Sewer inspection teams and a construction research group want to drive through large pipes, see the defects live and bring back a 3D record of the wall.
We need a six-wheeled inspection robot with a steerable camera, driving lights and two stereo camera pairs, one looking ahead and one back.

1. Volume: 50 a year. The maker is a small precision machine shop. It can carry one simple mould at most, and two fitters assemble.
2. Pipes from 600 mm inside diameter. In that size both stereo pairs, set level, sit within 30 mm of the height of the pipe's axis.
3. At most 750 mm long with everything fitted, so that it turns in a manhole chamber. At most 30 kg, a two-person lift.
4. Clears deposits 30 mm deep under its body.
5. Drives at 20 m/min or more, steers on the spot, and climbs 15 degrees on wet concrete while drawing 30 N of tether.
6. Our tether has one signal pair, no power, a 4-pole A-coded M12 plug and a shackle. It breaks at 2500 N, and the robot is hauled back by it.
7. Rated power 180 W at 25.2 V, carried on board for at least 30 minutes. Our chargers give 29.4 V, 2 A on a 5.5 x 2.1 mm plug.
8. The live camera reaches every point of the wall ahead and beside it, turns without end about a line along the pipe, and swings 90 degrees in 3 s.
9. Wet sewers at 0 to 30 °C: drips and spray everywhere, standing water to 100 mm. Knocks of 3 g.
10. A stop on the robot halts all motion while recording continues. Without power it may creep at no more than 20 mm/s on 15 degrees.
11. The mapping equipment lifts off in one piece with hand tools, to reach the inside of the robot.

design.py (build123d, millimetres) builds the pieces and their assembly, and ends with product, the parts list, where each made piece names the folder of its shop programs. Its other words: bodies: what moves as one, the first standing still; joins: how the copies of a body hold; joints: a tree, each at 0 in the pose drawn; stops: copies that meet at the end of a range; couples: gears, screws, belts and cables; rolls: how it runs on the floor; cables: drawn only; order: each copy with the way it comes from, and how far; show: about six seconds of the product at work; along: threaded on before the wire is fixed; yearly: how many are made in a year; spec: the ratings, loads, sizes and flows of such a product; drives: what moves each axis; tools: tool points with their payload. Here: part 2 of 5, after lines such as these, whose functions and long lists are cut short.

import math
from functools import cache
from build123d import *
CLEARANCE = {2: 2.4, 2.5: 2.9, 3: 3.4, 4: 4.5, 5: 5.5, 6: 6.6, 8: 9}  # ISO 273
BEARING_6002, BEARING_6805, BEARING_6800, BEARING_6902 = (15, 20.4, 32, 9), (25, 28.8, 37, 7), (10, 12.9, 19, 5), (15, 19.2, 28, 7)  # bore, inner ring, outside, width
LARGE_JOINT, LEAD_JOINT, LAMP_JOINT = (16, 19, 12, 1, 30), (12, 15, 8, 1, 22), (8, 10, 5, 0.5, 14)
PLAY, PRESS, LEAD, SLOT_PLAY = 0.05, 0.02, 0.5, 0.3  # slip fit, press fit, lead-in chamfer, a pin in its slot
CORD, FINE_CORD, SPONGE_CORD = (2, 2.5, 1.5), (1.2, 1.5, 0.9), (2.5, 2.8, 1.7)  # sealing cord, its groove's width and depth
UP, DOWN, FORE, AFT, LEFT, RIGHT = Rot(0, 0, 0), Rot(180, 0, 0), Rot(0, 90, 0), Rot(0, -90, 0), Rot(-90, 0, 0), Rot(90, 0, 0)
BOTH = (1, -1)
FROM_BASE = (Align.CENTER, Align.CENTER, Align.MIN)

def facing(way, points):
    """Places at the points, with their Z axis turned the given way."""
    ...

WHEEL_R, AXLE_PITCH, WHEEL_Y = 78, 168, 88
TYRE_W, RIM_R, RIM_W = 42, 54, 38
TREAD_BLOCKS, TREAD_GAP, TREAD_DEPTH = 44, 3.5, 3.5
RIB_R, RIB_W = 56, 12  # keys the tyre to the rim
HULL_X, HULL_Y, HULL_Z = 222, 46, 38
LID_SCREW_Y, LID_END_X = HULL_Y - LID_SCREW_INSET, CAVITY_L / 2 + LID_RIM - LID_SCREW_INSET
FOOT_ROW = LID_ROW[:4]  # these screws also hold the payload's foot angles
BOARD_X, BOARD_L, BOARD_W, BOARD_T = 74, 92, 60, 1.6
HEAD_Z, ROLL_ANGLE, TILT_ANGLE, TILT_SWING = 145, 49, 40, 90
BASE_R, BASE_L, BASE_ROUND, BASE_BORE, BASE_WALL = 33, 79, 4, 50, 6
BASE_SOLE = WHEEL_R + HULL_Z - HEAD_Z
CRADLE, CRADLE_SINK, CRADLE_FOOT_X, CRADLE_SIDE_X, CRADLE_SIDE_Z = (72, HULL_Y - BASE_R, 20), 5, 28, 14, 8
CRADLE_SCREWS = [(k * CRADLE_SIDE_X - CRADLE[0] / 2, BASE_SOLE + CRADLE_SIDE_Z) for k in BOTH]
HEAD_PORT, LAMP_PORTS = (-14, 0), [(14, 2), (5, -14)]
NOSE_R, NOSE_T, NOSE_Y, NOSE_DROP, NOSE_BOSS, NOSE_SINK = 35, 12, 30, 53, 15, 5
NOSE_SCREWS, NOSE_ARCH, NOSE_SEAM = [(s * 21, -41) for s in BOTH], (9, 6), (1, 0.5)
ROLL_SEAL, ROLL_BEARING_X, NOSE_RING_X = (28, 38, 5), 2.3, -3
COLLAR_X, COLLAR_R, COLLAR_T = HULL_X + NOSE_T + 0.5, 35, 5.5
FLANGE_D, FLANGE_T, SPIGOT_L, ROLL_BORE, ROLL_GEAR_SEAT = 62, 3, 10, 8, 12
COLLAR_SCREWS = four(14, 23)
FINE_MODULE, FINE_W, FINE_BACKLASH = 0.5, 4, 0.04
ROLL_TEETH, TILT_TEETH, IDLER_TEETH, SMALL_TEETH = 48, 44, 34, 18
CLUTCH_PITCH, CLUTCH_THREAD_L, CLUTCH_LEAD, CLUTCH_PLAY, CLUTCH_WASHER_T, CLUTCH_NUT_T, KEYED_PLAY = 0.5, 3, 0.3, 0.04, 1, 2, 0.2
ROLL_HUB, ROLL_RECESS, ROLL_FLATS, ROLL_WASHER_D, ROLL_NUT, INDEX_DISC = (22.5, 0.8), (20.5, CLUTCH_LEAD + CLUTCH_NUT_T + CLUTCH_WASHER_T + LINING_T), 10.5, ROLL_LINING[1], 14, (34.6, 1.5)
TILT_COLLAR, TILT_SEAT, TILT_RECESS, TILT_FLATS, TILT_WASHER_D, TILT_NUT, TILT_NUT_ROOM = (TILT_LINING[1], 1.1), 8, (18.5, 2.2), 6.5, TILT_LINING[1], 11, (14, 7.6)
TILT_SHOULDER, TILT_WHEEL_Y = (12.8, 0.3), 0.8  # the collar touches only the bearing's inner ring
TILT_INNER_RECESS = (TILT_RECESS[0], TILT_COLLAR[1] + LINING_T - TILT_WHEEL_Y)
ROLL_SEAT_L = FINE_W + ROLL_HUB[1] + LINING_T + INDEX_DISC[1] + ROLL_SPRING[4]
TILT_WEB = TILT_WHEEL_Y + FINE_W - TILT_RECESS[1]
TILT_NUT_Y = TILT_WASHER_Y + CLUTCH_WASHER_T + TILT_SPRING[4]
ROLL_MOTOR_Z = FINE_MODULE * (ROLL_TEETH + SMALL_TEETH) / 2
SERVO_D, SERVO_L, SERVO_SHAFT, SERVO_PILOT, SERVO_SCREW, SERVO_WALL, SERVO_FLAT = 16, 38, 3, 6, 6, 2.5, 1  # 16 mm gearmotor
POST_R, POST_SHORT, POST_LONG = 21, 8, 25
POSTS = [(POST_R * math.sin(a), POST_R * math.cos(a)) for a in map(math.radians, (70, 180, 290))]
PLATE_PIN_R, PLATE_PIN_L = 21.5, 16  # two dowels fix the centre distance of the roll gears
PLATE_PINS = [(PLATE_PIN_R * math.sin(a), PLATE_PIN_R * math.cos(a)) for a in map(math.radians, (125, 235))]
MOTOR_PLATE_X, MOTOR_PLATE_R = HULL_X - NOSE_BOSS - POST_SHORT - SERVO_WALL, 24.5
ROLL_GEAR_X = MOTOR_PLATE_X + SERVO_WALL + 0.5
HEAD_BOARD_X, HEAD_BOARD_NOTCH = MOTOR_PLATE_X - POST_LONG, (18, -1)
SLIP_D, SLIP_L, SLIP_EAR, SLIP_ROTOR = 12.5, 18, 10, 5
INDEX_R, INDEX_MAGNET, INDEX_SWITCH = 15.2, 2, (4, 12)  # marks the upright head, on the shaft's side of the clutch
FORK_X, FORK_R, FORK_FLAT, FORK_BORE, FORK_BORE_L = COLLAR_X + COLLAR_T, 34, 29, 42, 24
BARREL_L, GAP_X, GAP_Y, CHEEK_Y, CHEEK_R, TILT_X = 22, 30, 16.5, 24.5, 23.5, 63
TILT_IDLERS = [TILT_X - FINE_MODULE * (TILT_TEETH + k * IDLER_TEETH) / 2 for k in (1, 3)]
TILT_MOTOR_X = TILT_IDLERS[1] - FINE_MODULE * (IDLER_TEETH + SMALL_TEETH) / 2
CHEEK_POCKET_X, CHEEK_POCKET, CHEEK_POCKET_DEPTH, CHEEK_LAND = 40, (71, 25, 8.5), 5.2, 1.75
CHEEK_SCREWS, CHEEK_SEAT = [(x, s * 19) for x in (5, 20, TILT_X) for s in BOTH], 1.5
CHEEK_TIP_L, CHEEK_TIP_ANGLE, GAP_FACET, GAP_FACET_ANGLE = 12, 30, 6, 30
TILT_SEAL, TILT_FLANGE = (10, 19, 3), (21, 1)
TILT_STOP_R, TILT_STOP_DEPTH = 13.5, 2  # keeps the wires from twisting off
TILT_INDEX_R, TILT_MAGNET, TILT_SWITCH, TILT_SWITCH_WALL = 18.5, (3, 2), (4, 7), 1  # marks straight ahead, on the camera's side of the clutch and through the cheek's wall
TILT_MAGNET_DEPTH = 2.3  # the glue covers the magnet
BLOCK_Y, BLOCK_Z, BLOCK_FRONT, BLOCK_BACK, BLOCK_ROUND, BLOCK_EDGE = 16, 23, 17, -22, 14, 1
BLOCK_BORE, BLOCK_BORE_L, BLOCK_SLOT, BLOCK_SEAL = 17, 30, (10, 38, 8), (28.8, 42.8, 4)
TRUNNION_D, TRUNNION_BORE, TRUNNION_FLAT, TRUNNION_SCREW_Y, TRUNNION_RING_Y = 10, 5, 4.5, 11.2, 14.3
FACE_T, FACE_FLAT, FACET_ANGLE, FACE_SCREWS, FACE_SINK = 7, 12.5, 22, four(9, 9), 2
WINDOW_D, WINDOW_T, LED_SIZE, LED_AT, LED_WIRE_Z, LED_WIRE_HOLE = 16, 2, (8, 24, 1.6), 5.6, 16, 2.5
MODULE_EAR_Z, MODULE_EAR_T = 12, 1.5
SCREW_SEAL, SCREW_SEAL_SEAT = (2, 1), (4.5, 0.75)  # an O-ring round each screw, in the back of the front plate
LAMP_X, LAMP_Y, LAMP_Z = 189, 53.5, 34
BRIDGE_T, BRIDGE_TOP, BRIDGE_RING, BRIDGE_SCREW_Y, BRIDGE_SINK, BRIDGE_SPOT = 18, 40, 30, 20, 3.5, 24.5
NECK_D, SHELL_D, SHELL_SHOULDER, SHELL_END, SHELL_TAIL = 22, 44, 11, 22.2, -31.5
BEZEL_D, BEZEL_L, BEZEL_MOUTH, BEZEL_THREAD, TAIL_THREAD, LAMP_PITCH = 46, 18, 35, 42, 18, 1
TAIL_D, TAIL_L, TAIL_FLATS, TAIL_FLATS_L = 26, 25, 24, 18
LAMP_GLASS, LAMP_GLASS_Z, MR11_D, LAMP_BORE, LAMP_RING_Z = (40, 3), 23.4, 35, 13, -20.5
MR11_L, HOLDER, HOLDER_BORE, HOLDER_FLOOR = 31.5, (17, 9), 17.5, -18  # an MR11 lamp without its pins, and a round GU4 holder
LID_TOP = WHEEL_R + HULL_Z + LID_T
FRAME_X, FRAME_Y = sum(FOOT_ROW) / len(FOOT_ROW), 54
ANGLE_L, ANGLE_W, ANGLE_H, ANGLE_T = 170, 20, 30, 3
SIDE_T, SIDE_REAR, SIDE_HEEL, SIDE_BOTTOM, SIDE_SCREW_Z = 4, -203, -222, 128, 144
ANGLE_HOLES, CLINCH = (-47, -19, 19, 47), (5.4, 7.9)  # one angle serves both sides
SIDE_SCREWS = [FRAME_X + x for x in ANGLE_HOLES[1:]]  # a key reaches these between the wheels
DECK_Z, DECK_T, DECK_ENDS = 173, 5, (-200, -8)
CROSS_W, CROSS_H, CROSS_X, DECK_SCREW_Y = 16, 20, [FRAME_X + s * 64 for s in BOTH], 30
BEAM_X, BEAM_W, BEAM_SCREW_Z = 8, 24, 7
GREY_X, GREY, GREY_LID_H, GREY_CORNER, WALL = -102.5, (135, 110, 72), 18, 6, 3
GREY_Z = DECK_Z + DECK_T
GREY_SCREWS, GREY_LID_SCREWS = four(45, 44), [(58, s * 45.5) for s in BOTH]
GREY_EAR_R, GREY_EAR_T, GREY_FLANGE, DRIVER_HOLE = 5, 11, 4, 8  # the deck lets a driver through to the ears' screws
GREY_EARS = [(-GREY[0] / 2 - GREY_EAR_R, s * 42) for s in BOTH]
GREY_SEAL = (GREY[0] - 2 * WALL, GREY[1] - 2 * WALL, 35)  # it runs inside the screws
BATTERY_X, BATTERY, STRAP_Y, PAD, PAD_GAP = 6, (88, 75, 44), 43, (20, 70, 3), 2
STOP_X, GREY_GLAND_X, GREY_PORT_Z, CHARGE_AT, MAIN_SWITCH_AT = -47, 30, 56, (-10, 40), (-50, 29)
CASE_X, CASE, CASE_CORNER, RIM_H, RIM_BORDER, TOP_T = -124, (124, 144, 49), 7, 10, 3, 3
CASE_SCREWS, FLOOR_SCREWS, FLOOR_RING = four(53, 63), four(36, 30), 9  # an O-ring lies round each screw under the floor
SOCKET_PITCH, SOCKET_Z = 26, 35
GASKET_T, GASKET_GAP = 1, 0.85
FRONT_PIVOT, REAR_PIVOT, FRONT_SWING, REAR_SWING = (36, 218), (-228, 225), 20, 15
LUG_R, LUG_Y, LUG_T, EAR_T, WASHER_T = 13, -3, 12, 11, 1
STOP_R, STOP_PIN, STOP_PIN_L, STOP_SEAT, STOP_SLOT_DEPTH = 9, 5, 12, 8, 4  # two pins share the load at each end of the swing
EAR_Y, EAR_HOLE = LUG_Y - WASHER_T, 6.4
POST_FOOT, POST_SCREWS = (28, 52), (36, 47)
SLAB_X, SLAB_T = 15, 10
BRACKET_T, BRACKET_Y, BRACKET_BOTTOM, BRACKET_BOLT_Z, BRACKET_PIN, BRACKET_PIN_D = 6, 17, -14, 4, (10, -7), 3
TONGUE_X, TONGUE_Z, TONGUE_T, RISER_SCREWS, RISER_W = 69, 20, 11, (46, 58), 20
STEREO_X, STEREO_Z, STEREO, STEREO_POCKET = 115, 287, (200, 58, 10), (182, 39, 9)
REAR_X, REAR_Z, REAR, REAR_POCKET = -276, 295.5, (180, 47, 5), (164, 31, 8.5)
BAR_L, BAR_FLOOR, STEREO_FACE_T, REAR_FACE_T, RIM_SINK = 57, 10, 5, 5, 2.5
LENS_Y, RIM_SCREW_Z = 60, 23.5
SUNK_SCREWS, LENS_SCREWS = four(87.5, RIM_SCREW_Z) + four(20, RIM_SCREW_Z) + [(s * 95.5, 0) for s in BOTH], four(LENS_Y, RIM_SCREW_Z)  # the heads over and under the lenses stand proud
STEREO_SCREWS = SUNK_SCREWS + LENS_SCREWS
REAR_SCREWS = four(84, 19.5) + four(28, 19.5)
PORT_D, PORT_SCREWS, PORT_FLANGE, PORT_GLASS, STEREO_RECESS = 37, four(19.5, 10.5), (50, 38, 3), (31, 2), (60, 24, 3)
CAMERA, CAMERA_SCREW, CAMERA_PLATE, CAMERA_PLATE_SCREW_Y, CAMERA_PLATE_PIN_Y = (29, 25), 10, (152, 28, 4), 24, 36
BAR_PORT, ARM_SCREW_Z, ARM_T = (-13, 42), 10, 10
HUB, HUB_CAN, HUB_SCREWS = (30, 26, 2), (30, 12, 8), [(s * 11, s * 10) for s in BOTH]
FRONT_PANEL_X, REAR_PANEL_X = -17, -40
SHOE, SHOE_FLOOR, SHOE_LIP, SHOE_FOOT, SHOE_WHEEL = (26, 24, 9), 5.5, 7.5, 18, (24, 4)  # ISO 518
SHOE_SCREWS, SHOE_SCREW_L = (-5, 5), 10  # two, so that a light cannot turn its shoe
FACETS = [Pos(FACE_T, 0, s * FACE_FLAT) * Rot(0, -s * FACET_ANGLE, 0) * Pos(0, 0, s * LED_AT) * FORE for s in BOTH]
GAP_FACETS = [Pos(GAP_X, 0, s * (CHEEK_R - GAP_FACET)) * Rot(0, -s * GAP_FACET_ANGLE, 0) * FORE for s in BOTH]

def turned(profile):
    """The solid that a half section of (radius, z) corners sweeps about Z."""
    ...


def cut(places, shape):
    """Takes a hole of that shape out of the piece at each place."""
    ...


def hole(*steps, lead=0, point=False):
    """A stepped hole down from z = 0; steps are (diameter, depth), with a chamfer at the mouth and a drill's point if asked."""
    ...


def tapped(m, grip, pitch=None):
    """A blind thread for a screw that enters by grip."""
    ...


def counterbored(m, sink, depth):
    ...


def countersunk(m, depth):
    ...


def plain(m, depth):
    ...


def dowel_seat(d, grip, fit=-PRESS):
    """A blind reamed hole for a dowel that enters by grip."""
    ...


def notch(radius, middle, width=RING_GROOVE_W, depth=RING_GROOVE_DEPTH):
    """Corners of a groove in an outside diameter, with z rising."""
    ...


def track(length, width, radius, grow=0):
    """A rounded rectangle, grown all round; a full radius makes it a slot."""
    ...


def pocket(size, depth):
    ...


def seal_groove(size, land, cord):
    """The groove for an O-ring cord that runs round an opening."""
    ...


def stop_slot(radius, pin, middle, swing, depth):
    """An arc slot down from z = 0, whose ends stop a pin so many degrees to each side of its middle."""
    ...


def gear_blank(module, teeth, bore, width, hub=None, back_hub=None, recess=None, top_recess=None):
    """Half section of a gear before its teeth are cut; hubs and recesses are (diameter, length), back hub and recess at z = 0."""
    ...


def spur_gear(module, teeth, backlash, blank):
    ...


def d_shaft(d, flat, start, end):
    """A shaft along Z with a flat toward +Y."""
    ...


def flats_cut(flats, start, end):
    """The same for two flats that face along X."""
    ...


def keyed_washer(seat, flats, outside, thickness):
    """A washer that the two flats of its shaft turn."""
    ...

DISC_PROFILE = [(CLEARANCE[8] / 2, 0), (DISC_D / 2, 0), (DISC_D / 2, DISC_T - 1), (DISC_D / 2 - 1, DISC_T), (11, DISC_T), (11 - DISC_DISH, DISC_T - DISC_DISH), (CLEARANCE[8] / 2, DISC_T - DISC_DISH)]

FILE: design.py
def make_tyre():
    side, shoulder, crown = (WHEEL_R - 9, TYRE_W / 2), (WHEEL_R - 1.5, 14), WHEEL_R
    with BuildPart() as piece:
        with BuildSketch(Plane.XZ):
            with BuildLine():
                Polyline((RIB_R, 0), (RIB_R, RIB_W / 2), (RIM_R, RIB_W / 2), (RIM_R, RIM_W / 2), (RIM_R + 3, TYRE_W / 2), side)
                RadiusArc(side, shoulder, 9)
                mirror(about=Plane.XZ)
                ThreePointArc(shoulder, (crown, 0), (shoulder[0], -shoulder[1]))
            make_face()
        revolve(axis=Axis.Z)
        with BuildPart(mode=Mode.PRIVATE) as gap:
            with BuildSketch(Plane.XZ):
                Polygon((crown - TREAD_DEPTH, 0.5), (crown + 2, 0.5), (crown + 2, side[1] + 1), (side[0] - 3, side[1] + 1), (shoulder[0] - TREAD_DEPTH, shoulder[1]), align=None)
            extrude(amount=TREAD_GAP / 2, both=True)
        step = 360 / TREAD_BLOCKS
        cut([Rot(0, 0, (k + row / 2) * step) * way for row, way in enumerate((UP, DOWN)) for k in range(TREAD_BLOCKS)], gap.part)
    return piece.part


def make_hub_disc():
    return turned(DISC_PROFILE)


# ================================================================ head
def make_head_base():
    """About the middle of its open front."""
    with BuildPart() as piece:
        with BuildSketch(Plane.YZ):
            Circle(BASE_R)
            Rectangle(2 * BASE_R, -BASE_SOLE, align=(Align.CENTER, Align.MAX))
            with Locations((0, BASE_SOLE)):
                Rectangle(2 * BASE_R, BASE_R, align=(Align.CENTER, Align.MAX), mode=Mode.SUBTRACT)
        extrude(amount=-BASE_L)
        fillet([e for e in piece.edges().group_by(Axis.X)[0] if e.center().Z > BASE_SOLE + 1], BASE_ROUND)
        cut([FORE], hole((BASE_BORE, BASE_L - BASE_WALL), lead=1))
        for s, way in zip(BOTH, (LEFT, RIGHT)):
            cut(facing(way, [(x, s * BASE_R, z) for x, z in CRADLE_SCREWS]), tapped(4, 8))
        cut(facing(AFT, [(-BASE_L, *HEAD_PORT)]), hole((LEAD_JOINT[0], BASE_WALL)))
        cut(facing(AFT, [(-BASE_L, *at) for at in LAMP_PORTS]), hole((LAMP_JOINT[0], BASE_WALL)))
        spots = [Pos(LAMP_X - BRIDGE_T / 2 - HULL_X, s * BRIDGE_SCREW_Y, BRIDGE_SPOT) for s in BOTH]
        cut([at * DOWN for at in spots], hole((5, BASE_R)))
        cut(spots, tapped(3, 4))
    return piece.part


def make_head_cradle():
    """About the middle of its sole; the screws' heads lie toward +Y."""
    with BuildPart() as piece:
        Box(*CRADLE, align=FROM_BASE)
        cut([Pos(s * CRADLE_FOOT_X, 0, CRADLE[2]) for s in BOTH], counterbored(4, CRADLE_SINK, CRADLE[2]))
        cut(facing(LEFT, [(s * CRADLE_SIDE_X, CRADLE[1] / 2, CRADLE_SIDE_Z) for s in BOTH]), counterbored(4, CRADLE_SINK, CRADLE[1]))
    return piece.part


ROLL_BEARING_BACK = ROLL_BEARING_X - 2 * BEARING_6805[3]
BORE_CLIP, SHAFT_CLIP, TRUNNION_CLIP = (39, 1.6), (23.9, 1.3), (9.6, 1.1)  # DIN 472 and 471 grooves: diameter, width


def make_nose_plate():
    """The roll bearings' housing, about the face that bears on hull and head base."""
    boss = (BASE_BORE - PLAY) / 2
    with BuildPart() as piece:
        with BuildSketch(Plane.YZ) as outline:
            Circle(NOSE_R)
            Rectangle(2 * NOSE_Y, NOSE_DROP, align=(Align.CENTER, Align.MAX))
            fillet(outline.vertices().filter_by(lambda v: -NOSE_DROP + 1 < v.Y < -1), 9)
            fillet(outline.vertices().group_by(Axis.Y)[0], 3)
            with Locations((0, NOSE_ARCH[1] - NOSE_ARCH[0] - NOSE_DROP)):
                SlotCenterToCenter(6, 2 * NOSE_ARCH[0], mode=Mode.SUBTRACT)
        extrude(amount=NOSE_T)
        with Locations((NOSE_T, 0, 0)):
            Box(NOSE_SEAM[1], NOSE_SEAM[0], NOSE_DROP, align=(Align.MAX, Align.CENTER, Align.MAX), mode=Mode.SUBTRACT)
        with Locations(FORE):
            add(turned([(0, -NOSE_BOSS), (boss - LEAD, -NOSE_BOSS), (boss, LEAD - NOSE_BOSS), *notch(boss, NOSE_RING_X), (boss, 0), (0, 0)]))
        cut([Pos(NOSE_T, 0, 0) * FORE], hole(ROLL_SEAL[1:], (BEARING_6805[2], NOSE_T - ROLL_BEARING_BACK), (34, NOSE_T + NOSE_BOSS), lead=LEAD))
        cut([Pos(ROLL_BEARING_X, 0, 0) * AFT], hole(BORE_CLIP))
        cut(facing(FORE, [(NOSE_T, y, z) for y, z in NOSE_SCREWS]), counterbored(5, NOSE_SINK, NOSE_T))
        cut(facing(AFT, [(-NOSE_BOSS, y, z) for y, z in POSTS]), tapped(2.5, 5))
        cut(facing(AFT, [(-NOSE_BOSS, y, z) for y, z in PLATE_PINS]), dowel_seat(3, PLATE_PIN_L - POST_SHORT - SERVO_WALL))
    return piece.part


def roll_shaft_profile():
    """Z runs forward from the back of the flange."""
    bearings, clip = (HULL_X + x - COLLAR_X for x in (ROLL_BEARING_X, ROLL_BEARING_BACK))
    end, spigot, r = ROLL_GEAR_X - COLLAR_X, (FORK_BORE - PLAY) / 2, BEARING_6805[0] / 2
    hub, seat = end + ROLL_SEAT_L, (ROLL_GEAR_SEAT - CLUTCH_PLAY) / 2
    return [(ROLL_BORE / 2 + 0.3, end), (seat - CLUTCH_LEAD, end), (seat, end + CLUTCH_LEAD), (seat, hub), (r - LEAD, hub), (r, hub + LEAD),
            *notch(r, clip - SHAFT_CLIP[1] / 2, SHAFT_CLIP[1], r - SHAFT_CLIP[0] / 2), (r, bearings), (ROLL_SEAL[0] / 2 - LEAD, bearings), (ROLL_SEAL[0] / 2, bearings + LEAD),
            (ROLL_SEAL[0] / 2, 0), (FLANGE_D / 2, 0), (FLANGE_D / 2, FLANGE_T), (spigot, FLANGE_T), *notch(spigot, SPIGOT_L - 2.5), (spigot, SPIGOT_L - LEAD), (spigot - LEAD, SPIGOT_L),
            (17, SPIGOT_L), (17, FLANGE_T), (ROLL_BORE / 2 + 1, FLANGE_T), (ROLL_BORE / 2, FLANGE_T - 1), (ROLL_BORE / 2, end + 0.3)]


def make_roll_shaft():
    with BuildPart() as piece:
        add(turned(roll_shaft_profile()))
        cut([Pos(0, 0, ROLL_GEAR_X - COLLAR_X)], flats_cut(ROLL_FLATS, 0, ROLL_SEAT_L))
        cut(facing(DOWN, [(z, y, 0) for y, z in COLLAR_SCREWS]), countersunk(3, FLANGE_T))
    return piece.part


COLLAR_PROFILE = [(FLANGE_D / 2 + 0.1, 0), (COLLAR_R - 1, 0), (COLLAR_R, 1), (COLLAR_R, COLLAR_T - 2), (COLLAR_R - 1, COLLAR_T - 1), (COLLAR_R - 1, COLLAR_T),
                  (FORK_BORE / 2, COLLAR_T), (FORK_BORE / 2, FLANGE_T + LEAD), (FORK_BORE / 2 + LEAD, FLANGE_T), (FLANGE_D / 2 + 0.1, FLANGE_T)]


def make_head_collar():
    with BuildPart() as piece:
        add(turned(COLLAR_PROFILE))
        cut([Pos(z, y, COLLAR_T) for y, z in COLLAR_SCREWS], plain(3, COLLAR_T))
    return piece.part


FORK_L = TILT_X + CHEEK_R
FORK_PROFILE = [(FORK_BORE / 2 + LEAD, 0), (FORK_R, 0), (FORK_R, FORK_L), (0, FORK_L), (0, FORK_BORE_L), (FORK_BORE / 2, FORK_BORE_L), (FORK_BORE / 2, LEAD)]


def make_fork():
    """About the middle of its back; X is the roll axis, Y lies along the tilt axis."""
    with BuildPart() as piece:
        with Locations(FORE):
            add(turned(FORK_PROFILE))
        with BuildSketch(Plane.XZ) as outline:
            with BuildLine():
                Polyline((TILT_X, CHEEK_R), (BARREL_L + 7, CHEEK_R), (BARREL_L, FORK_FLAT), (0, FORK_FLAT), (0, -FORK_FLAT), (BARREL_L, -FORK_FLAT), (BARREL_L + 7, -CHEEK_R), (TILT_X, -CHEEK_R))
                ThreePointArc((TILT_X, -CHEEK_R), (FORK_L, 0), (TILT_X, CHEEK_R))
            make_face()
            fillet(outline.vertices().group_by(Axis.X)[2], 9)
        extrude(amount=CHEEK_Y, both=True, mode=Mode.INTERSECT)
        with Locations((GAP_X, 0, 0)):
            Box(FORK_L, 2 * GAP_Y, 2 * FORK_R, align=(Align.MIN, Align.CENTER, Align.CENTER), mode=Mode.SUBTRACT)
        with Locations(*GAP_FACETS):
            Box(FORK_R, 2 * GAP_Y, GAP_FACET, align=FROM_BASE, mode=Mode.SUBTRACT)
        for s, way in zip(BOTH, (LEFT, RIGHT)):
            cut(facing(way, [(TILT_X, s * CHEEK_Y, 0)]), hole((TILT_FLANGE[0] + 0.2, TILT_FLANGE[1]), (BEARING_6800[2] - PRESS, CHEEK_Y - GAP_Y)))
            cut(facing(way, [(CHEEK_POCKET_X, s * CHEEK_Y, 0)]), seal_groove(CHEEK_POCKET, CHEEK_LAND, FINE_CORD))
            cut(facing(way, [(x, s * CHEEK_Y, z) for x, z in CHEEK_SCREWS]), tapped(2, 4.5))
        cut(facing(RIGHT, [(TILT_MOTOR_X, -CHEEK_Y, 0)]), pocket((SERVO_D + 1, SERVO_D + 8, 7), CHEEK_Y))  # the motor's and the leads' way in
        cut(facing(RIGHT, [(TILT_MOTOR_X, -CHEEK_Y, 0)]), hole((SERVO_D + 0.5, 2 * CHEEK_Y - SERVO_WALL)))
        cut(facing(LEFT, [(TILT_MOTOR_X, CHEEK_Y, 0)]), hole((SERVO_PILOT + 0.03, SERVO_WALL)))
        cut(facing(LEFT, [(TILT_MOTOR_X, CHEEK_Y, s * SERVO_SCREW) for s in BOTH]), countersunk(2, SERVO_WALL))
        cut(facing(LEFT, [(x, CHEEK_Y, 0) for x in TILT_IDLERS]), hole((3 - PRESS, 5.2), (2.8, 6), point=True))
        cut(facing(RIGHT, [(TILT_X - TILT_STOP_R, -CHEEK_Y, 0)]), hole((3 - PRESS, CHEEK_Y - GAP_Y)))
        cut(facing(RIGHT, [(TILT_X - TILT_INDEX_R, -CHEEK_Y, 0)]), hole((TILT_SWITCH[0] + 0.1, CHEEK_Y - GAP_Y - TILT_SWITCH_WALL)))
        cut(facing(AFT, [(0, y, z) for y, z in COLLAR_SCREWS]), tapped(3, 6.5))
    return piece.part


CHEEK_COVER_R = CHEEK_R - 0.5
CHEEK_TIP = Pos(TILT_X + CHEEK_COVER_R - CHEEK_TIP_L, 0, FORK_R - CHEEK_Y) * Rot(0, CHEEK_TIP_ANGLE, 0)


def make_cheek_cover():
    """About the back edge of its seat, Z outward."""
    with BuildPart() as piece:
        with BuildSketch():
            Rectangle(TILT_X, 2 * CHEEK_COVER_R, align=(Align.MIN, Align.CENTER))
            with Locations((TILT_X, 0)):
                Circle(CHEEK_COVER_R)
        extrude(amount=FORK_R)
        with Locations(Pos(0, 0, -CHEEK_Y) * FORE):
            Cylinder(FORK_R, FORK_L, align=FROM_BASE, mode=Mode.INTERSECT)
        split(bisect_by=Plane(CHEEK_TIP), keep=Keep.BOTTOM)
        cut([Pos(CHEEK_POCKET_X, 0, 0) * DOWN], pocket(CHEEK_POCKET, CHEEK_POCKET_DEPTH))
        cut([Pos(TILT_X, 0, 0) * DOWN], hole(TILT_NUT_ROOM))
        top = FORK_R - CHEEK_Y
        cut([Pos(x, y, top) for x, y in CHEEK_SCREWS], counterbored(2, top - CHEEK_SEAT, top))
    return piece.part


BLOCK_WALL = BLOCK_BORE / 2


def make_camera_block():
    """About the point where the two axes cross; X is the line of sight."""
    with BuildPart() as piece:
        with BuildSketch(Plane.XZ) as outline:
            with Locations((BLOCK_BACK, 0)):
                Rectangle(BLOCK_FRONT - BLOCK_BACK, 2 * BLOCK_Z, align=(Align.MIN, Align.CENTER))
            fillet(outline.vertices().group_by(Axis.X)[0], BLOCK_ROUND)
        extrude(amount=BLOCK_Y, both=True)
        chamfer([e for e in piece.edges() if abs(e.center().Y) > BLOCK_Y - 0.01 and e.center().X < BLOCK_FRONT - 1], BLOCK_EDGE)
        front = Pos(BLOCK_FRONT, 0, 0) * FORE
        cut([front], hole((BLOCK_BORE, BLOCK_BORE_L)))
        cut([front], pocket((BLOCK_SLOT[1], BLOCK_SLOT[0], 3.5), BLOCK_SLOT[2]))
        cut([front], seal_groove((BLOCK_SEAL[1], BLOCK_SEAL[0], BLOCK_SEAL[2]), 0, FINE_CORD))
        cut(facing(LEFT, [(0, BLOCK_Y, 0)]) + facing(RIGHT, [(0, -BLOCK_Y, 0)]), hole((TRUNNION_D + PRESS, BLOCK_Y), lead=LEAD))
        cut(facing(RIGHT, [(0, -BLOCK_Y, 0)]), stop_slot(TILT_STOP_R, 3, 180, TILT_SWING, TILT_STOP_DEPTH))
        cut(facing(RIGHT, [(-TILT_INDEX_R, -BLOCK_Y, 0)]), hole((TILT_MAGNET[0] + 0.1, TILT_MAGNET_DEPTH)))
        cut(facing(FORE, [(BLOCK_FRONT, s * TRUNNION_SCREW_Y, 0) for s in BOTH]), hole((3, 7), (2.5, BLOCK_FRONT)))
        cut(facing(FORE, [(BLOCK_FRONT, y, z) for y, z in FACE_SCREWS]), tapped(2, 5))
        cut(facing(FORE, [(BLOCK_FRONT - BLOCK_SLOT[2], 0, s * MODULE_EAR_Z) for s in BOTH]), tapped(2, 3.5))
    return piece.part


def make_front_plate():
    """About the middle of its back."""
    edge = FACE_T - (BLOCK_Z - FACE_FLAT) * math.tan(math.radians(FACET_ANGLE))
    with BuildPart() as piece:
        with BuildSketch(Plane.XZ):
            Polygon((0, -BLOCK_Z), (edge, -BLOCK_Z), (FACE_T, -FACE_FLAT), (FACE_T, FACE_FLAT), (edge, BLOCK_Z), (0, BLOCK_Z), align=None)
        extrude(amount=BLOCK_Y, both=True)
        cut([Pos(FACE_T, 0, 0) * FORE], hole((WINDOW_D + 0.1, WINDOW_T), (WINDOW_D - 3, FACE_T)))
        cut(facing(FORE, [(FACE_T, y, z) for y, z in FACE_SCREWS]), counterbored(2, FACE_SINK, FACE_T))
        cut(facing(AFT, [(0, y, z) for y, z in FACE_SCREWS]), hole(SCREW_SEAL_SEAT))
        cut([at * Rot(0, 0, 90) for at in FACETS], pocket((LED_SIZE[1] + 0.2, LED_SIZE[0] + 0.2, 2.7), LED_SIZE[2]))
        cut(facing(AFT, [(0, 0, s * LED_WIRE_Z) for s in BOTH]), hole((LED_WIRE_HOLE, FACE_T)))
    return piece.part


TRUNNION_FACE = CHEEK_Y - BLOCK_WALL
TRUNNION_END = TRUNNION_FACE + TILT_NUT_Y + CLUTCH_NUT_T + CLUTCH_LEAD


def trunnion_profile(geared):
    """Z runs outward from the inner end; a collar or a clip lies on the bearing."""
    r, bore, face, seat = TRUNNION_D / 2, TRUNNION_BORE / 2, TRUNNION_FACE, (TILT_SEAT - CLUTCH_PLAY) / 2
    if geared:
        outer = [(r, face), (TILT_SHOULDER[0] / 2, face), (TILT_SHOULDER[0] / 2, face + TILT_SHOULDER[1]), (TILT_COLLAR[0] / 2, face + TILT_SHOULDER[1]),
                 (TILT_COLLAR[0] / 2, face + TILT_COLLAR[1]), (seat, face + TILT_COLLAR[1]),
                 (seat, TRUNNION_END - CLUTCH_LEAD), (seat - CLUTCH_LEAD, TRUNNION_END), (0, TRUNNION_END), (0, 0)]
    else:
        outer = [*notch(r, face + TRUNNION_CLIP[1] / 2, TRUNNION_CLIP[1], r - TRUNNION_CLIP[0] / 2), (r, face + 1.7), (r - 0.3, face + 2), (bore + 1, face + 2), (bore, face + 1), (bore, 0.3), (bore + 0.3, 0)]
    return [(r - 0.3, 0), (r, 0.3), *notch(r, TRUNNION_RING_Y - BLOCK_WALL), *outer]


def trunnion(geared):
    with BuildPart() as piece:
        add(turned(trunnion_profile(geared)))
        with Locations((TRUNNION_FLAT, 0, 0)):
            Box(1, TRUNNION_D, TRUNNION_SCREW_Y - BLOCK_WALL + 1.4, align=(Align.MIN, Align.CENTER, Align.MIN), mode=Mode.SUBTRACT)
        if geared:
            cut([UP], flats_cut(TILT_FLATS, TRUNNION_FACE + TILT_WEB, TRUNNION_END))
    return piece.part


def make_drive_trunnion():
    return trunnion(True)


def make_cable_trunnion():
    return trunnion(False)


ROLL_GEAR_BLANK = gear_blank(FINE_MODULE, ROLL_TEETH, ROLL_GEAR_SEAT, FINE_W, ROLL_HUB, recess=ROLL_RECESS)
TILT_WHEEL_BLANK = gear_blank(FINE_MODULE, TILT_TEETH, TILT_SEAT, FINE_W, recess=TILT_RECESS, top_recess=TILT_INNER_RECESS)

TILT_IDLER_BLANK = gear_blank(FINE_MODULE, IDLER_TEETH, 3.03, FINE_W, (6, 0.4))
HEAD_PINION_BLANK = [(0, 0), (FINE_MODULE * (SMALL_TEETH / 2 + 1), 0), (FINE_MODULE * (SMALL_TEETH / 2 + 1), FINE_W), (0, FINE_W)]


def make_roll_gear():
    return spur_gear(FINE_MODULE, ROLL_TEETH, FINE_BACKLASH, ROLL_GEAR_BLANK)


def make_index_disc():
    """The roll clutch's pressure plate; it carries the magnet."""
    with BuildPart() as piece:
        add(keyed_washer(ROLL_GEAR_SEAT, ROLL_FLATS, *INDEX_DISC))
        cut([Pos(INDEX_R, 0, INDEX_DISC[1])], hole((INDEX_MAGNET + PLAY, INDEX_DISC[1])))
    return piece.part


def make_roll_washer():
    return keyed_washer(ROLL_GEAR_SEAT, ROLL_FLATS, ROLL_WASHER_D, CLUTCH_WASHER_T)


def make_tilt_washer():
    return keyed_washer(TILT_SEAT, TILT_FLATS, TILT_WASHER_D, CLUTCH_WASHER_T)


def make_tilt_wheel():
    return spur_gear(FINE_MODULE, TILT_TEETH, FINE_BACKLASH, TILT_WHEEL_BLANK)


def make_tilt_idler():
    return spur_gear(FINE_MODULE, IDLER_TEETH, FINE_BACKLASH, TILT_IDLER_BLANK)


def make_head_pinion():
    with BuildPart() as piece:
        add(spur_gear(FINE_MODULE, SMALL_TEETH, FINE_BACKLASH, HEAD_PINION_BLANK))
        cut([UP], d_shaft(SERVO_SHAFT + PLAY, SERVO_FLAT + PLAY / 2, 0, FINE_W))
    return piece.part


def make_motor_plate():
    """About the middle of its back."""
    with BuildPart() as piece:
        with BuildSketch(Plane.YZ):
            Circle(MOTOR_PLATE_R)
        extrude(amount=SERVO_WALL)
        cut(facing(FORE, [(SERVO_WALL, 0, 0)]), hole((SLIP_D + 0.1, SERVO_WALL)))
        cut(facing(FORE, [(SERVO_WALL, 0, ROLL_MOTOR_Z)]), hole((SERVO_PILOT + 0.03, SERVO_WALL)))
        cut(facing(FORE, [(SERVO_WALL, s * SERVO_SCREW, ROLL_MOTOR_Z) for s in BOTH]), countersunk(2, SERVO_WALL))
        cut(facing(FORE, [(SERVO_WALL, s * SLIP_EAR, 0) for s in BOTH]), hole((2, SERVO_WALL)))
        cut(facing(FORE, [(SERVO_WALL, 0, -INDEX_R)]), hole((INDEX_SWITCH[0] + 0.1, SERVO_WALL)))
        cut(facing(FORE, [(SERVO_WALL, y, z) for y, z in POSTS]), plain(2.5, SERVO_WALL))
        cut(facing(FORE, [(SERVO_WALL, y, z) for y, z in PLATE_PINS]), hole((3.03, SERVO_WALL), lead=0.3))
    return piece.part


def make_head_board():
    with BuildPart() as piece:
        with BuildSketch() as outline:
            Circle(MOTOR_PLATE_R)
            with Locations((0, HEAD_BOARD_NOTCH[1])):
                Rectangle(HEAD_BOARD_NOTCH[0], 2 * MOTOR_PLATE_R, align=(Align.CENTER, Align.MIN), mode=Mode.SUBTRACT)
            fillet(outline.vertices().filter_by(lambda v: abs(v.Y - HEAD_BOARD_NOTCH[1]) < 0.01), 2)
        extrude(amount=BOARD_T)
        cut([Pos(x, y, BOARD_T) for x, y in POSTS], hole((2.7, BOARD_T)))
    return piece.part


# ================================================================ spotlights
def make_lamp_bridge():
    """About the roll axis, at its front face."""
    arm = LAMP_Z - 6
    with BuildPart() as piece:
        with BuildSketch(Plane.YZ) as outline:
            Polygon((LAMP_Y, BRIDGE_TOP), (-LAMP_Y, BRIDGE_TOP), (-LAMP_Y, arm), (-33, arm), (-28, 22), (28, 22), (33, arm), (LAMP_Y, arm), align=None)
            with Locations(*[(s * LAMP_Y, LAMP_Z) for s in BOTH]):
                Circle(BRIDGE_RING / 2)
            fillet(outline.vertices().filter_by(lambda v: BASE_R - 1 < abs(v.X) < LAMP_Y and abs(v.Y - LAMP_Z) > 1), 3.5)
            Circle(BASE_R, mode=Mode.SUBTRACT)
        extrude(amount=-BRIDGE_T)
        cut(facing(FORE, [(0, s * LAMP_Y, LAMP_Z) for s in BOTH]), hole((NECK_D, BRIDGE_T), lead=LEAD))
        cut([Pos(-BRIDGE_T / 2, s * BRIDGE_SCREW_Y, BRIDGE_TOP) for s in BOTH], counterbored(3, BRIDGE_SINK, BRIDGE_TOP))
    return piece.part


NECK_R, NECK_END, SHELL_CONE = (NECK_D - PLAY) / 2, LAMP_RING_Z - 2.5, 8
SHELL_PROFILE = [
    (LAMP_BORE / 2, SHELL_TAIL), (TAIL_THREAD / 2 - 0.7, SHELL_TAIL), (TAIL_THREAD / 2, SHELL_TAIL + 0.7), *notch(TAIL_THREAD / 2, NECK_END - 1, 2, 0.8)[:3],
    (NECK_R - LEAD, NECK_END), (NECK_R, NECK_END + LEAD), *notch(NECK_R, LAMP_RING_Z), (NECK_R, 0), (BRIDGE_RING / 2, 0), (BRIDGE_RING / 2, 2), (SHELL_D / 2 - 3, 3), (SHELL_D / 2, 6),
    (SHELL_D / 2, SHELL_SHOULDER), *notch(BEZEL_THREAD / 2, SHELL_SHOULDER + 1, 2, 0.8)[1:], (BEZEL_THREAD / 2, SHELL_END - 0.7), (BEZEL_THREAD / 2 - 0.7, SHELL_END),
    (MR11_D / 2 + 0.1, SHELL_END), (MR11_D / 2 + 0.1, SHELL_END - 2), (MR11_D / 2 - 1, SHELL_END - 2), (MR11_D / 2 - 1, SHELL_CONE),
    (HOLDER_BORE / 2, SHELL_CONE - (MR11_D - HOLDER_BORE) / 2 + 1), (HOLDER_BORE / 2, HOLDER_FLOOR), (LAMP_BORE / 2, HOLDER_FLOOR)]
BEZEL_LIP = LAMP_GLASS_Z + LAMP_GLASS[1] - SHELL_SHOULDER
BEZEL_PROFILE = [(BEZEL_THREAD / 2, 0), (BEZEL_D / 2 - LEAD, 0), (BEZEL_D / 2, LEAD), (BEZEL_D / 2, BEZEL_L - 1.5), (BEZEL_D / 2 - 1.5, BEZEL_L), (BEZEL_MOUTH / 2 + 1, BEZEL_L),
                 (BEZEL_MOUTH / 2, BEZEL_L - 1), (BEZEL_MOUTH / 2, BEZEL_LIP), (BEZEL_THREAD / 2 - 0.5, BEZEL_LIP), (BEZEL_THREAD / 2 - 0.5, BEZEL_LIP - 1),
                 (BEZEL_THREAD / 2 + 0.2, BEZEL_LIP - 1), (BEZEL_THREAD / 2 + 0.2, BEZEL_LIP - 3.5), (BEZEL_THREAD / 2, BEZEL_LIP - 3.5)]
TAIL_MOUTH, TAIL_THREAD_L, TAIL_HOLLOW = 5.5, 15, 17
TAIL_PROFILE = [(NECK_D / 2 + LEAD, 0), (TAIL_D / 2 - LEAD, 0), (TAIL_D / 2, LEAD), (TAIL_D / 2, TAIL_L - 1), (TAIL_D / 2 - 1, TAIL_L), (6, TAIL_L), (6, TAIL_HOLLOW),
                ((TAIL_THREAD - LAMP_PITCH) / 2, TAIL_HOLLOW), ((TAIL_THREAD - LAMP_PITCH) / 2, TAIL_THREAD_L), (TAIL_THREAD / 2, TAIL_THREAD_L), (TAIL_THREAD / 2, TAIL_MOUTH),
                (NECK_D / 2, TAIL_MOUTH), (NECK_D / 2, LEAD)]


def make_lamp_shell():
    return turned(SHELL_PROFILE)


def make_lamp_bezel():
    return turned(BEZEL_PROFILE)


def make_lamp_tail_cap():
    """Z runs backward from the face that bears on the bridge."""
    with BuildPart() as piece:
        add(turned(TAIL_PROFILE))
        with BuildSketch(Plane.XY.offset(TAIL_L)):
            Circle(TAIL_D)
            RegularPolygon(TAIL_FLATS / 2, 6, major_radius=False, mode=Mode.SUBTRACT)
        extrude(amount=-TAIL_FLATS_L, mode=Mode.SUBTRACT)
    return piece.part


# ================================================================ payload frame
def make_foot_angle():
    """About the middle of its heel; the foot points to +Y."""
    with BuildPart() as piece:
        with BuildSketch(Plane.YZ):
            Polygon((0, 0), (ANGLE_W, 0), (ANGLE_W, ANGLE_T), (ANGLE_T, ANGLE_T), (ANGLE_T, ANGLE_H), (0, ANGLE_H), align=None)
        extrude(amount=ANGLE_L / 2, both=True)
        cut([Pos(x - FRAME_X, FRAME_Y - LID_SCREW_Y, ANGLE_T) for x in FOOT_ROW], plain(4, ANGLE_T))
        cut(facing(RIGHT, [(x, 0, SIDE_SCREW_Z - LID_TOP) for x in ANGLE_HOLES]), hole((CLINCH[0], ANGLE_T)))
    return piece.part


CROSS_Z = DECK_Z - CROSS_H / 2
FRAME_SCREWS = [(x, CROSS_Z) for x in CROSS_X] + [(BEAM_X, FRONT_PIVOT[1] + s * BEAM_SCREW_Z) for s in BOTH]


def make_side_plate():
    """About its lower edge, over the middle axle."""
    front, back, top, deck = BEAM_X + BEAM_W / 2, BEAM_X - BEAM_W / 2, FRONT_PIVOT[1] + LUG_R - SIDE_BOTTOM, DECK_Z - SIDE_BOTTOM
    with BuildPart() as piece:
        with BuildSketch() as outline:
            Polygon((SIDE_HEEL, 0), (back, 0), (front, BEAM_W), (front, top), (back, top), (back, deck), (SIDE_REAR, deck), align=None)
            corners = outline.vertices().sort_by(Axis.X)
            fillet(corners[1], 15)
            fillet([v for v in outline.vertices() if v.X > SIDE_REAR + 20 or v.Y < 1], 3)
        extrude(amount=SIDE_T)
        cut([Pos(x, z - SIDE_BOTTOM, SIDE_T) for x, z in FRAME_SCREWS + [(x, SIDE_SCREW_Z) for x in SIDE_SCREWS]], plain(4, SIDE_T))
    return piece.part


def make_cross_bar():
    with BuildPart() as piece:
        Box(CROSS_W, 2 * FRAME_Y, CROSS_H)
        cut(facing(LEFT, [(0, FRAME_Y, 0)]) + facing(RIGHT, [(0, -FRAME_Y, 0)]), tapped(4, 8))
        cut([Pos(0, s * DECK_SCREW_Y, CROSS_H / 2) for s in BOTH], tapped(4, 7))
    return piece.part


DECK_X, LUG_MIDDLE = sum(DECK_ENDS) / 2, LUG_Y + LUG_T / 2
DECK_SCREWS = [(x, s * DECK_SCREW_Y) for x in CROSS_X for s in BOTH]


def make_deck():
    with BuildPart() as piece:
        extrude(track(DECK_ENDS[1] - DECK_ENDS[0], 2 * (FRAME_Y + SIDE_T), 4), DECK_T)
        cut([Pos(x - DECK_X, y, DECK_T) for x, y in DECK_SCREWS], countersunk(4, DECK_T))
        cut([Pos(GREY_X + x - DECK_X, y, DECK_T) for x, y in GREY_SCREWS], plain(3, DECK_T))
        cut([Pos(REAR_PIVOT[0] + x - DECK_X, LUG_MIDDLE, DECK_T) for x in POST_SCREWS], plain(5, DECK_T))
        cut([Pos(GREY_X + x - DECK_X, y, DECK_T) for x, y in GREY_EARS], hole((DRIVER_HOLE, DECK_T)))
    return piece.part


def make_stereo_beam():
    with BuildPart() as piece:
        Box(BEAM_W, 2 * FRAME_Y, 2 * LUG_R)
        for s, way in zip(BOTH, (LEFT, RIGHT)):
            cut(facing(way, [(0, s * FRAME_Y, k * BEAM_SCREW_Z) for k in BOTH]), tapped(4, 8))
        cut(facing(AFT, [(-BEAM_W / 2, LUG_MIDDLE, k * BEAM_SCREW_Z) for k in BOTH]), counterbored(4, 5, BEAM_W))
    return piece.part


def clamp_seat(stop):
    """The clamp screw's thread and the stop pins' holes in a lug."""
    cut(facing(RIGHT, [(0, LUG_Y, 0)]), hole((6, LUG_T)))
    cut(facing(RIGHT, [(s * stop[0] * STOP_R, LUG_Y, s * stop[1] * STOP_R) for s in BOTH]), dowel_seat(STOP_PIN, STOP_SEAT))


def clamp_ear(stop_angle, swing):
    """The clamp screw's hole and the arc slots whose ends stop the swing."""
    cut([Pos(0, EAR_Y, 0) * LEFT * Rot(0, 0, turn) for turn in (0, 180)], stop_slot(STOP_R, STOP_PIN, stop_angle, swing, STOP_SLOT_DEPTH))
    cut(facing(LEFT, [(0, EAR_Y, 0)]), hole((EAR_HOLE, EAR_T), lead=0.3))


def make_stereo_lug():
    """About the pivot, as are the next four."""
    back = BEAM_X + BEAM_W / 2 - FRONT_PIVOT[0]
    with BuildPart() as piece:
        with BuildSketch(Plane.XZ.offset(-LUG_Y)):
            Circle(LUG_R)
            Rectangle(-back, 2 * LUG_R, align=(Align.MAX, Align.CENTER))
        extrude(amount=-LUG_T)
        clamp_seat((1, 0))
        cut(facing(AFT, [(back, LUG_MIDDLE, s * BEAM_SCREW_Z) for s in BOTH]), tapped(4, 6))
    return piece.part


def make_tilt_block():
    front, side = SLAB_X + SLAB_T, EAR_T - EAR_Y
    with BuildPart() as piece:
        with BuildSketch(Plane.XZ.offset(-EAR_Y)):
            Circle(LUG_R)
            Rectangle(front, 2 * LUG_R, align=(Align.MIN, Align.CENTER))
        extrude(amount=EAR_T)
        with Locations((SLAB_X, 0, 0)):
            Box(SLAB_T, 2 * side, 2 * LUG_R, align=(Align.MIN, Align.CENTER, Align.CENTER))
        clamp_ear(0, FRONT_SWING)
        cut(facing(FORE, [(front, 0, BRACKET_BOLT_Z)]), hole((6, SLAB_T)))
        cut(facing(FORE, [(front, *BRACKET_PIN)]), hole((BRACKET_PIN_D - PRESS, SLAB_T)))
    return piece.part


RISER_TOP = STEREO_Z - STEREO[1] / 2 - FRONT_PIVOT[1]


def make_stereo_bracket():
    back = SLAB_X + SLAB_T
    with BuildPart() as piece:
        with BuildSketch(Plane.XZ):
            Polygon((back, BRACKET_BOTTOM), (back + BRACKET_T, BRACKET_BOTTOM), (back + BRACKET_T, TONGUE_Z), (TONGUE_X, TONGUE_Z), (TONGUE_X, TONGUE_Z + TONGUE_T), (back, TONGUE_Z + TONGUE_T), align=None)
        extrude(amount=BRACKET_Y, both=True)
        with BuildSketch(Plane.XY.offset(RISER_TOP)):
            with Locations((sum(RISER_SCREWS) / 2, 0)):
                SlotCenterToCenter(RISER_SCREWS[1] - RISER_SCREWS[0], RISER_W)
        extrude(amount=TONGUE_Z + TONGUE_T - RISER_TOP)
        cut([Pos(x, 0, RISER_TOP) for x in RISER_SCREWS], plain(4, RISER_TOP - TONGUE_Z))
        cut(facing(AFT, [(back, 0, BRACKET_BOLT_Z)]), plain(6, BRACKET_T))
        cut(facing(AFT, [(back, *BRACKET_PIN)]), hole((BRACKET_PIN_D + 0.03, BRACKET_T), lead=0.3))
    return piece.part


def make_rear_post():
    foot = GREY_Z - REAR_PIVOT[1]
    with BuildPart() as piece:
        with BuildSketch(Plane.XZ.offset(-LUG_Y)) as outline:
            with BuildLine():
                boss = CenterArc((0, 0), LUG_R, 45, 165)
                Polyline(boss @ 1, (POST_FOOT[0], foot + 6), (POST_FOOT[0], foot), (POST_FOOT[1], foot), (POST_FOOT[1], foot + 16), boss @ 0)
            make_face()
            fillet(outline.vertices().filter_by(lambda v: abs(v.Y - foot - 6) < 0.01), 6)
        extrude(amount=-LUG_T)
        clamp_seat((0, 1))
        cut(facing(DOWN, [(x, LUG_MIDDLE, foot) for x in POST_SCREWS]), tapped(5, 7))
    return piece.part


ARM_X, ARM_Z = REAR_X + BAR_L - REAR_PIVOT[0], REAR_Z - REAR_PIVOT[1]


def make_rear_arm():
    top = ARM_Z + ARM_SCREW_Z + 6.5
    with BuildPart() as piece:
        with BuildSketch(Plane.XZ.offset(-EAR_Y)) as outline:
            with BuildLine():
                boss = CenterArc((0, 0), LUG_R, 150, 195)
                Polyline(boss @ 1, (ARM_X + ARM_T, 22), (ARM_X + ARM_T, top), (ARM_X, top), (ARM_X, 40), boss @ 0)
            make_face()
            fillet(outline.vertices().filter_by(lambda v: abs(v.Y - 40) < 0.01), 10)
        extrude(amount=EAR_T)
        clamp_ear(90, REAR_SWING)
        cut(facing(FORE, [(ARM_X + ARM_T, EAR_Y - EAR_T / 2, ARM_Z + s * ARM_SCREW_Z) for s in BOTH]), counterbored(4, ARM_T / 2, ARM_T))
    return piece.part


def make_friction_washer():
    with BuildPart() as piece:
        Cylinder(LUG_R, WASHER_T, align=FROM_BASE)
        cut([Pos(0, 0, WASHER_T)], plain(6, WASHER_T))
        cut([Pos(s * STOP_R, 0, WASHER_T) for s in BOTH], plain(STOP_PIN, WASHER_T))
    return piece.part


# ================================================================ stereo bars, about the middle of the housing's open face
def upright(x):
    """The plane across the bar at x: its X runs along the bar and its Y up."""
    return Plane.YZ.offset(x)


def bar_housing(size, room, rim_screws, panel_x):
    """Only the socket's hole goes through a wall."""
    wall = (size[1] - room[1]) / 2
    with BuildPart() as piece:
        extrude(upright(0) * track(*size), -BAR_L)
        cut([upright(0).location], pocket(room, BAR_L - BAR_FLOOR))
        cut(facing(FORE, [(0, y, z) for y, z in rim_screws]), tapped(2.5, 4.7))
        cut(facing(FORE, [(BAR_FLOOR - BAR_L, s * CAMERA_PLATE_SCREW_Y, 0) for s in BOTH]), tapped(3, 6))
        cut(facing(FORE, [(BAR_FLOOR - BAR_L, s * CAMERA_PLATE_PIN_Y, 0) for s in BOTH]), dowel_seat(3, 6))
        cut([Pos(panel_x + x, 0, size[1] / 2) for x in SHOE_SCREWS], tapped(3, SHOE_SCREW_L - SHOE_FLOOR))
        cut(facing(DOWN, [(*BAR_PORT, -size[1] / 2)]), hole((LEAD_JOINT[0], wall)))  # M12 x 1.5
    return piece.part


def make_stereo_housing():
    with BuildPart() as piece:
        add(bar_housing(STEREO, STEREO_POCKET, STEREO_SCREWS, FRONT_PANEL_X))
        cut(facing(DOWN, [(FRONT_PIVOT[0] + x - STEREO_X, 0, -STEREO[1] / 2) for x in RISER_SCREWS]), tapped(4, 5))
    return piece.part


def make_rear_housing():
    with BuildPart() as piece:
        add(bar_housing(REAR, REAR_POCKET, REAR_SCREWS, REAR_PANEL_X))
        cut(facing(AFT, [(-BAR_L, EAR_T / 2 - EAR_Y, s * ARM_SCREW_Z) for s in BOTH]), tapped(4, 5))
    return piece.part


def make_stereo_face():
    """About the middle of its back, Z outward; so are the rear face and the gaskets."""
    with BuildPart() as piece:
        extrude(track(*STEREO), STEREO_FACE_T)
        top = Pos(0, 0, STEREO_FACE_T)
        cut([top], pocket((*STEREO_RECESS[:2], 3), STEREO_RECESS[2]))
        cut([top * Pos(s * LENS_Y, 0) for s in BOTH], hole((PORT_D, STEREO_FACE_T), lead=0.8))
        cut([top * Pos(s * LENS_Y + u, v) for s in BOTH for u, v in PORT_SCREWS], hole((2, STEREO_FACE_T)))
        cut([top * Pos(u, v) for u, v in SUNK_SCREWS], counterbored(2.5, RIM_SINK, STEREO_FACE_T))
        cut([top * Pos(u, v) for u, v in LENS_SCREWS], plain(2.5, STEREO_FACE_T))
    return piece.part


def make_rear_face():
    with BuildPart() as piece:
        extrude(track(*REAR), REAR_FACE_T)
        top = Pos(0, 0, REAR_FACE_T)
        cut([top * Pos(s * LENS_Y, 0) for s in BOTH], hole((PORT_GLASS[0] + 0.1, PORT_GLASS[1]), (PORT_GLASS[0] - 4, REAR_FACE_T)))
        cut([top * Pos(u, v) for u, v in REAR_SCREWS], counterbored(2.5, RIM_SINK, REAR_FACE_T))
    return piece.part


def gasket(size, room, rim_screws, m=2.5):
    with BuildPart() as piece:
        extrude(track(*size), GASKET_T)
        cut([Pos(0, 0, GASKET_T)], pocket(room, GASKET_T))
        cut([Pos(u, v, GASKET_T) for u, v in rim_screws], plain(m, GASKET_T))
    return piece.part


def make_stereo_gasket():
    return gasket(STEREO, STEREO_POCKET, STEREO_SCREWS)


def make_rear_gasket():
    return gasket(REAR, REAR_POCKET, REAR_SCREWS)


PORT_R, PORT_SEAT = (PORT_D - PLAY) / 2, PORT_GLASS[0] / 2 + 0.05
PORT_PROFILE = [(PORT_SEAT, -PORT_FLANGE[2]), (PORT_FLANGE[0] / 2, -PORT_FLANGE[2]), (PORT_FLANGE[0] / 2, 0), (PORT_R, 0), (PORT_R, 2), (PORT_R - LEAD, 2.5), (PORT_SEAT, 2.5),
                (PORT_SEAT - 1.5, 1), (PORT_SEAT - 1.5, PORT_GLASS[1] - PORT_FLANGE[2]), (PORT_SEAT, PORT_GLASS[1] - PORT_FLANGE[2])]


def make_port_ring():
    with BuildPart() as piece:
        add(turned(PORT_PROFILE))
        Box(PORT_FLANGE[0] + 1, PORT_FLANGE[1], 10, mode=Mode.INTERSECT)
        cut([Pos(u, v, 0) for u, v in PORT_SCREWS], plain(2, PORT_FLANGE[2]))
    return piece.part


CAMERA_SCREWS = [(s * LENS_Y + k * CAMERA_SCREW, k * CAMERA_SCREW) for s in BOTH for k in BOTH]


def make_camera_carrier():
    with BuildPart() as piece:
        extrude(track(*CAMERA_PLATE[:2], 3), CAMERA_PLATE[2])
        cut(facing(DOWN, [(u, v, 0) for u, v in CAMERA_SCREWS]), countersunk(2.5, CAMERA_PLATE[2]))
        cut(facing(DOWN, [(s * CAMERA_PLATE_SCREW_Y, 0, 0) for s in BOTH]), plain(3, CAMERA_PLATE[2]))
        cut(facing(DOWN, [(s * CAMERA_PLATE_PIN_Y, 0, 0) for s in BOTH]), hole((3.03, CAMERA_PLATE[2]), lead=0.3))
        cut(facing(DOWN, [(u, v, 0) for u, v in HUB_SCREWS]), hole((2.5, CAMERA_PLATE[2])))
    return piece.part


# ================================================================ boxes, about the middle of their undersides
INSERT_L = 6


def insert_hole(m):
    return hole((m + 1, INSERT_L + 3))


def grey_outline(inset=0):
    with BuildSketch() as sketch:
        Rectangle(GREY[0] - 2 * inset, GREY[1] - 2 * inset)
        chamfer(sketch.vertices(), GREY_CORNER - inset / 2)
    return sketch.sketch


def corner_posts(points, size, height):
    """Posts that fill the corners of a box, from 5 mm inside the screws' centres out to the walls."""
    with BuildPart() as piece:
        with BuildSketch():
            for x, y in points:
                with Locations((x + math.copysign(size / 2 - 5, x), y + math.copysign(size / 2 - 5, y))):
                    RectangleRounded(size, size, 4)
        extrude(amount=height)
    return piece.part


def grey_shell(height):
    """Box and lid alike, with the open side at z = 0: a flange for the seal, two ears, and the corners' posts."""
    with BuildPart() as piece:
        extrude(grey_outline(), height)
        extrude(Pos(0, 0, GREY_FLANGE) * grey_outline(WALL), height - GREY_FLANGE - WALL, mode=Mode.SUBTRACT)
        with BuildPart():
            add(corner_posts(GREY_LID_SCREWS, 16, height))
            extrude(grey_outline(1), height, mode=Mode.INTERSECT)
        extrude(track(*GREY_SEAL, -WALL), GREY_FLANGE, mode=Mode.SUBTRACT)
        with BuildSketch():
            with Locations(*GREY_EARS):
                Circle(GREY_EAR_R)
                Rectangle(GREY_EAR_R + 1, 2 * GREY_EAR_R, align=(Align.MIN, Align.CENTER))
        extrude(amount=GREY_EAR_T)
    return piece.part


STRAP_Z, STRAP_T = WALL + BATTERY[2] + PAD_GAP, 3
STRAP_SCREWS = [(BATTERY_X, s * STRAP_Y) for s in BOTH]


def make_battery_box():
    """No screw's hole reaches the inside."""
    with BuildPart() as piece:
        add(Pos(0, 0, GREY[2]) * DOWN * grey_shell(GREY[2]))
        extrude(Pos(BATTERY_X, 0) * track(BATTERY[0] + 5, BATTERY[1] + 5, 3), WALL + 8)
        with Locations(*GREY_SCREWS):
            Box(10, 2 * (GREY[1] / 2 - 1 - GREY_SCREWS[0][1]), INSERT_L + 6, align=FROM_BASE)
        with Locations(*STRAP_SCREWS):
            Box(12, 2 * (GREY[1] / 2 - 1 - STRAP_Y), STRAP_Z, align=FROM_BASE)
        cut([Pos(BATTERY_X, 0, WALL) * DOWN], pocket((BATTERY[0] + 1, BATTERY[1] + 1, 2), STRAP_Z))
        cut([Pos(0, 0, GREY[2])], seal_groove(GREY_SEAL, 0, SPONGE_CORD))
        cut([Pos(x, y, GREY[2]) for x, y in GREY_LID_SCREWS] + [Pos(x, y, STRAP_Z) for x, y in STRAP_SCREWS] + [Pos(x, y) * DOWN for x, y in GREY_SCREWS], insert_hole(3))
        cut([Pos(x, y, GREY[2]) for x, y in GREY_EARS], plain(3, GREY_EAR_T))
        cut(facing(LEFT, [(x, GREY[1] / 2, GREY_PORT_Z) for x in (STOP_X, GREY_GLAND_X)]), hole((16.4, WALL)))
        cut(facing(LEFT, [(MAIN_SWITCH_AT[0], GREY[1] / 2, MAIN_SWITCH_AT[1])]), hole((12.4, WALL)))
        cut(facing(AFT, [(-GREY[0] / 2, *CHARGE_AT)]), hole((8.4, WALL)))
    return piece.part


LID_SINK = 11
CASE_BOLTS = [(CASE_X - GREY_X + x, y) for x, y in FLOOR_SCREWS]


def make_battery_lid():
    """It comes off with the computer on it: two screws from above in front, two from below behind."""
    with BuildPart() as piece:
        add(grey_shell(GREY_LID_H))
        chamfer([e for e in piece.faces().sort_by(Axis.Z)[0].outer_wire().edges() if e.length > 90 or e.center().X > 0], 0.8)
        with Locations(*CASE_BOLTS):
            Cylinder(5, GREY_LID_H, align=FROM_BASE)
        cut([Pos(x, y, GREY_LID_H) for x, y in GREY_LID_SCREWS], hole((6.5, LID_SINK), (CLEARANCE[3], GREY_LID_H)))
        cut([Pos(x, y, GREY_LID_H) for x, y in CASE_BOLTS] + [Pos(x, y) * DOWN for x, y in GREY_EARS], insert_hole(3))
    return piece.part


def make_battery_strap():
    with BuildPart() as piece:
        extrude(track(2 * STRAP_Y + 10, PAD[0], 3), STRAP_T)
        cut([Pos(s * STRAP_Y, 0, STRAP_T) for s in BOTH], plain(3, STRAP_T))
    return piece.part


CASE_OUTLINE = (*CASE[:2], CASE_CORNER)


def case_wall(side, x):
    """The seat of a socket, Z outward."""
    return Pos(x, side * CASE[1] / 2, SOCKET_Z) * (LEFT if side > 0 else RIGHT)
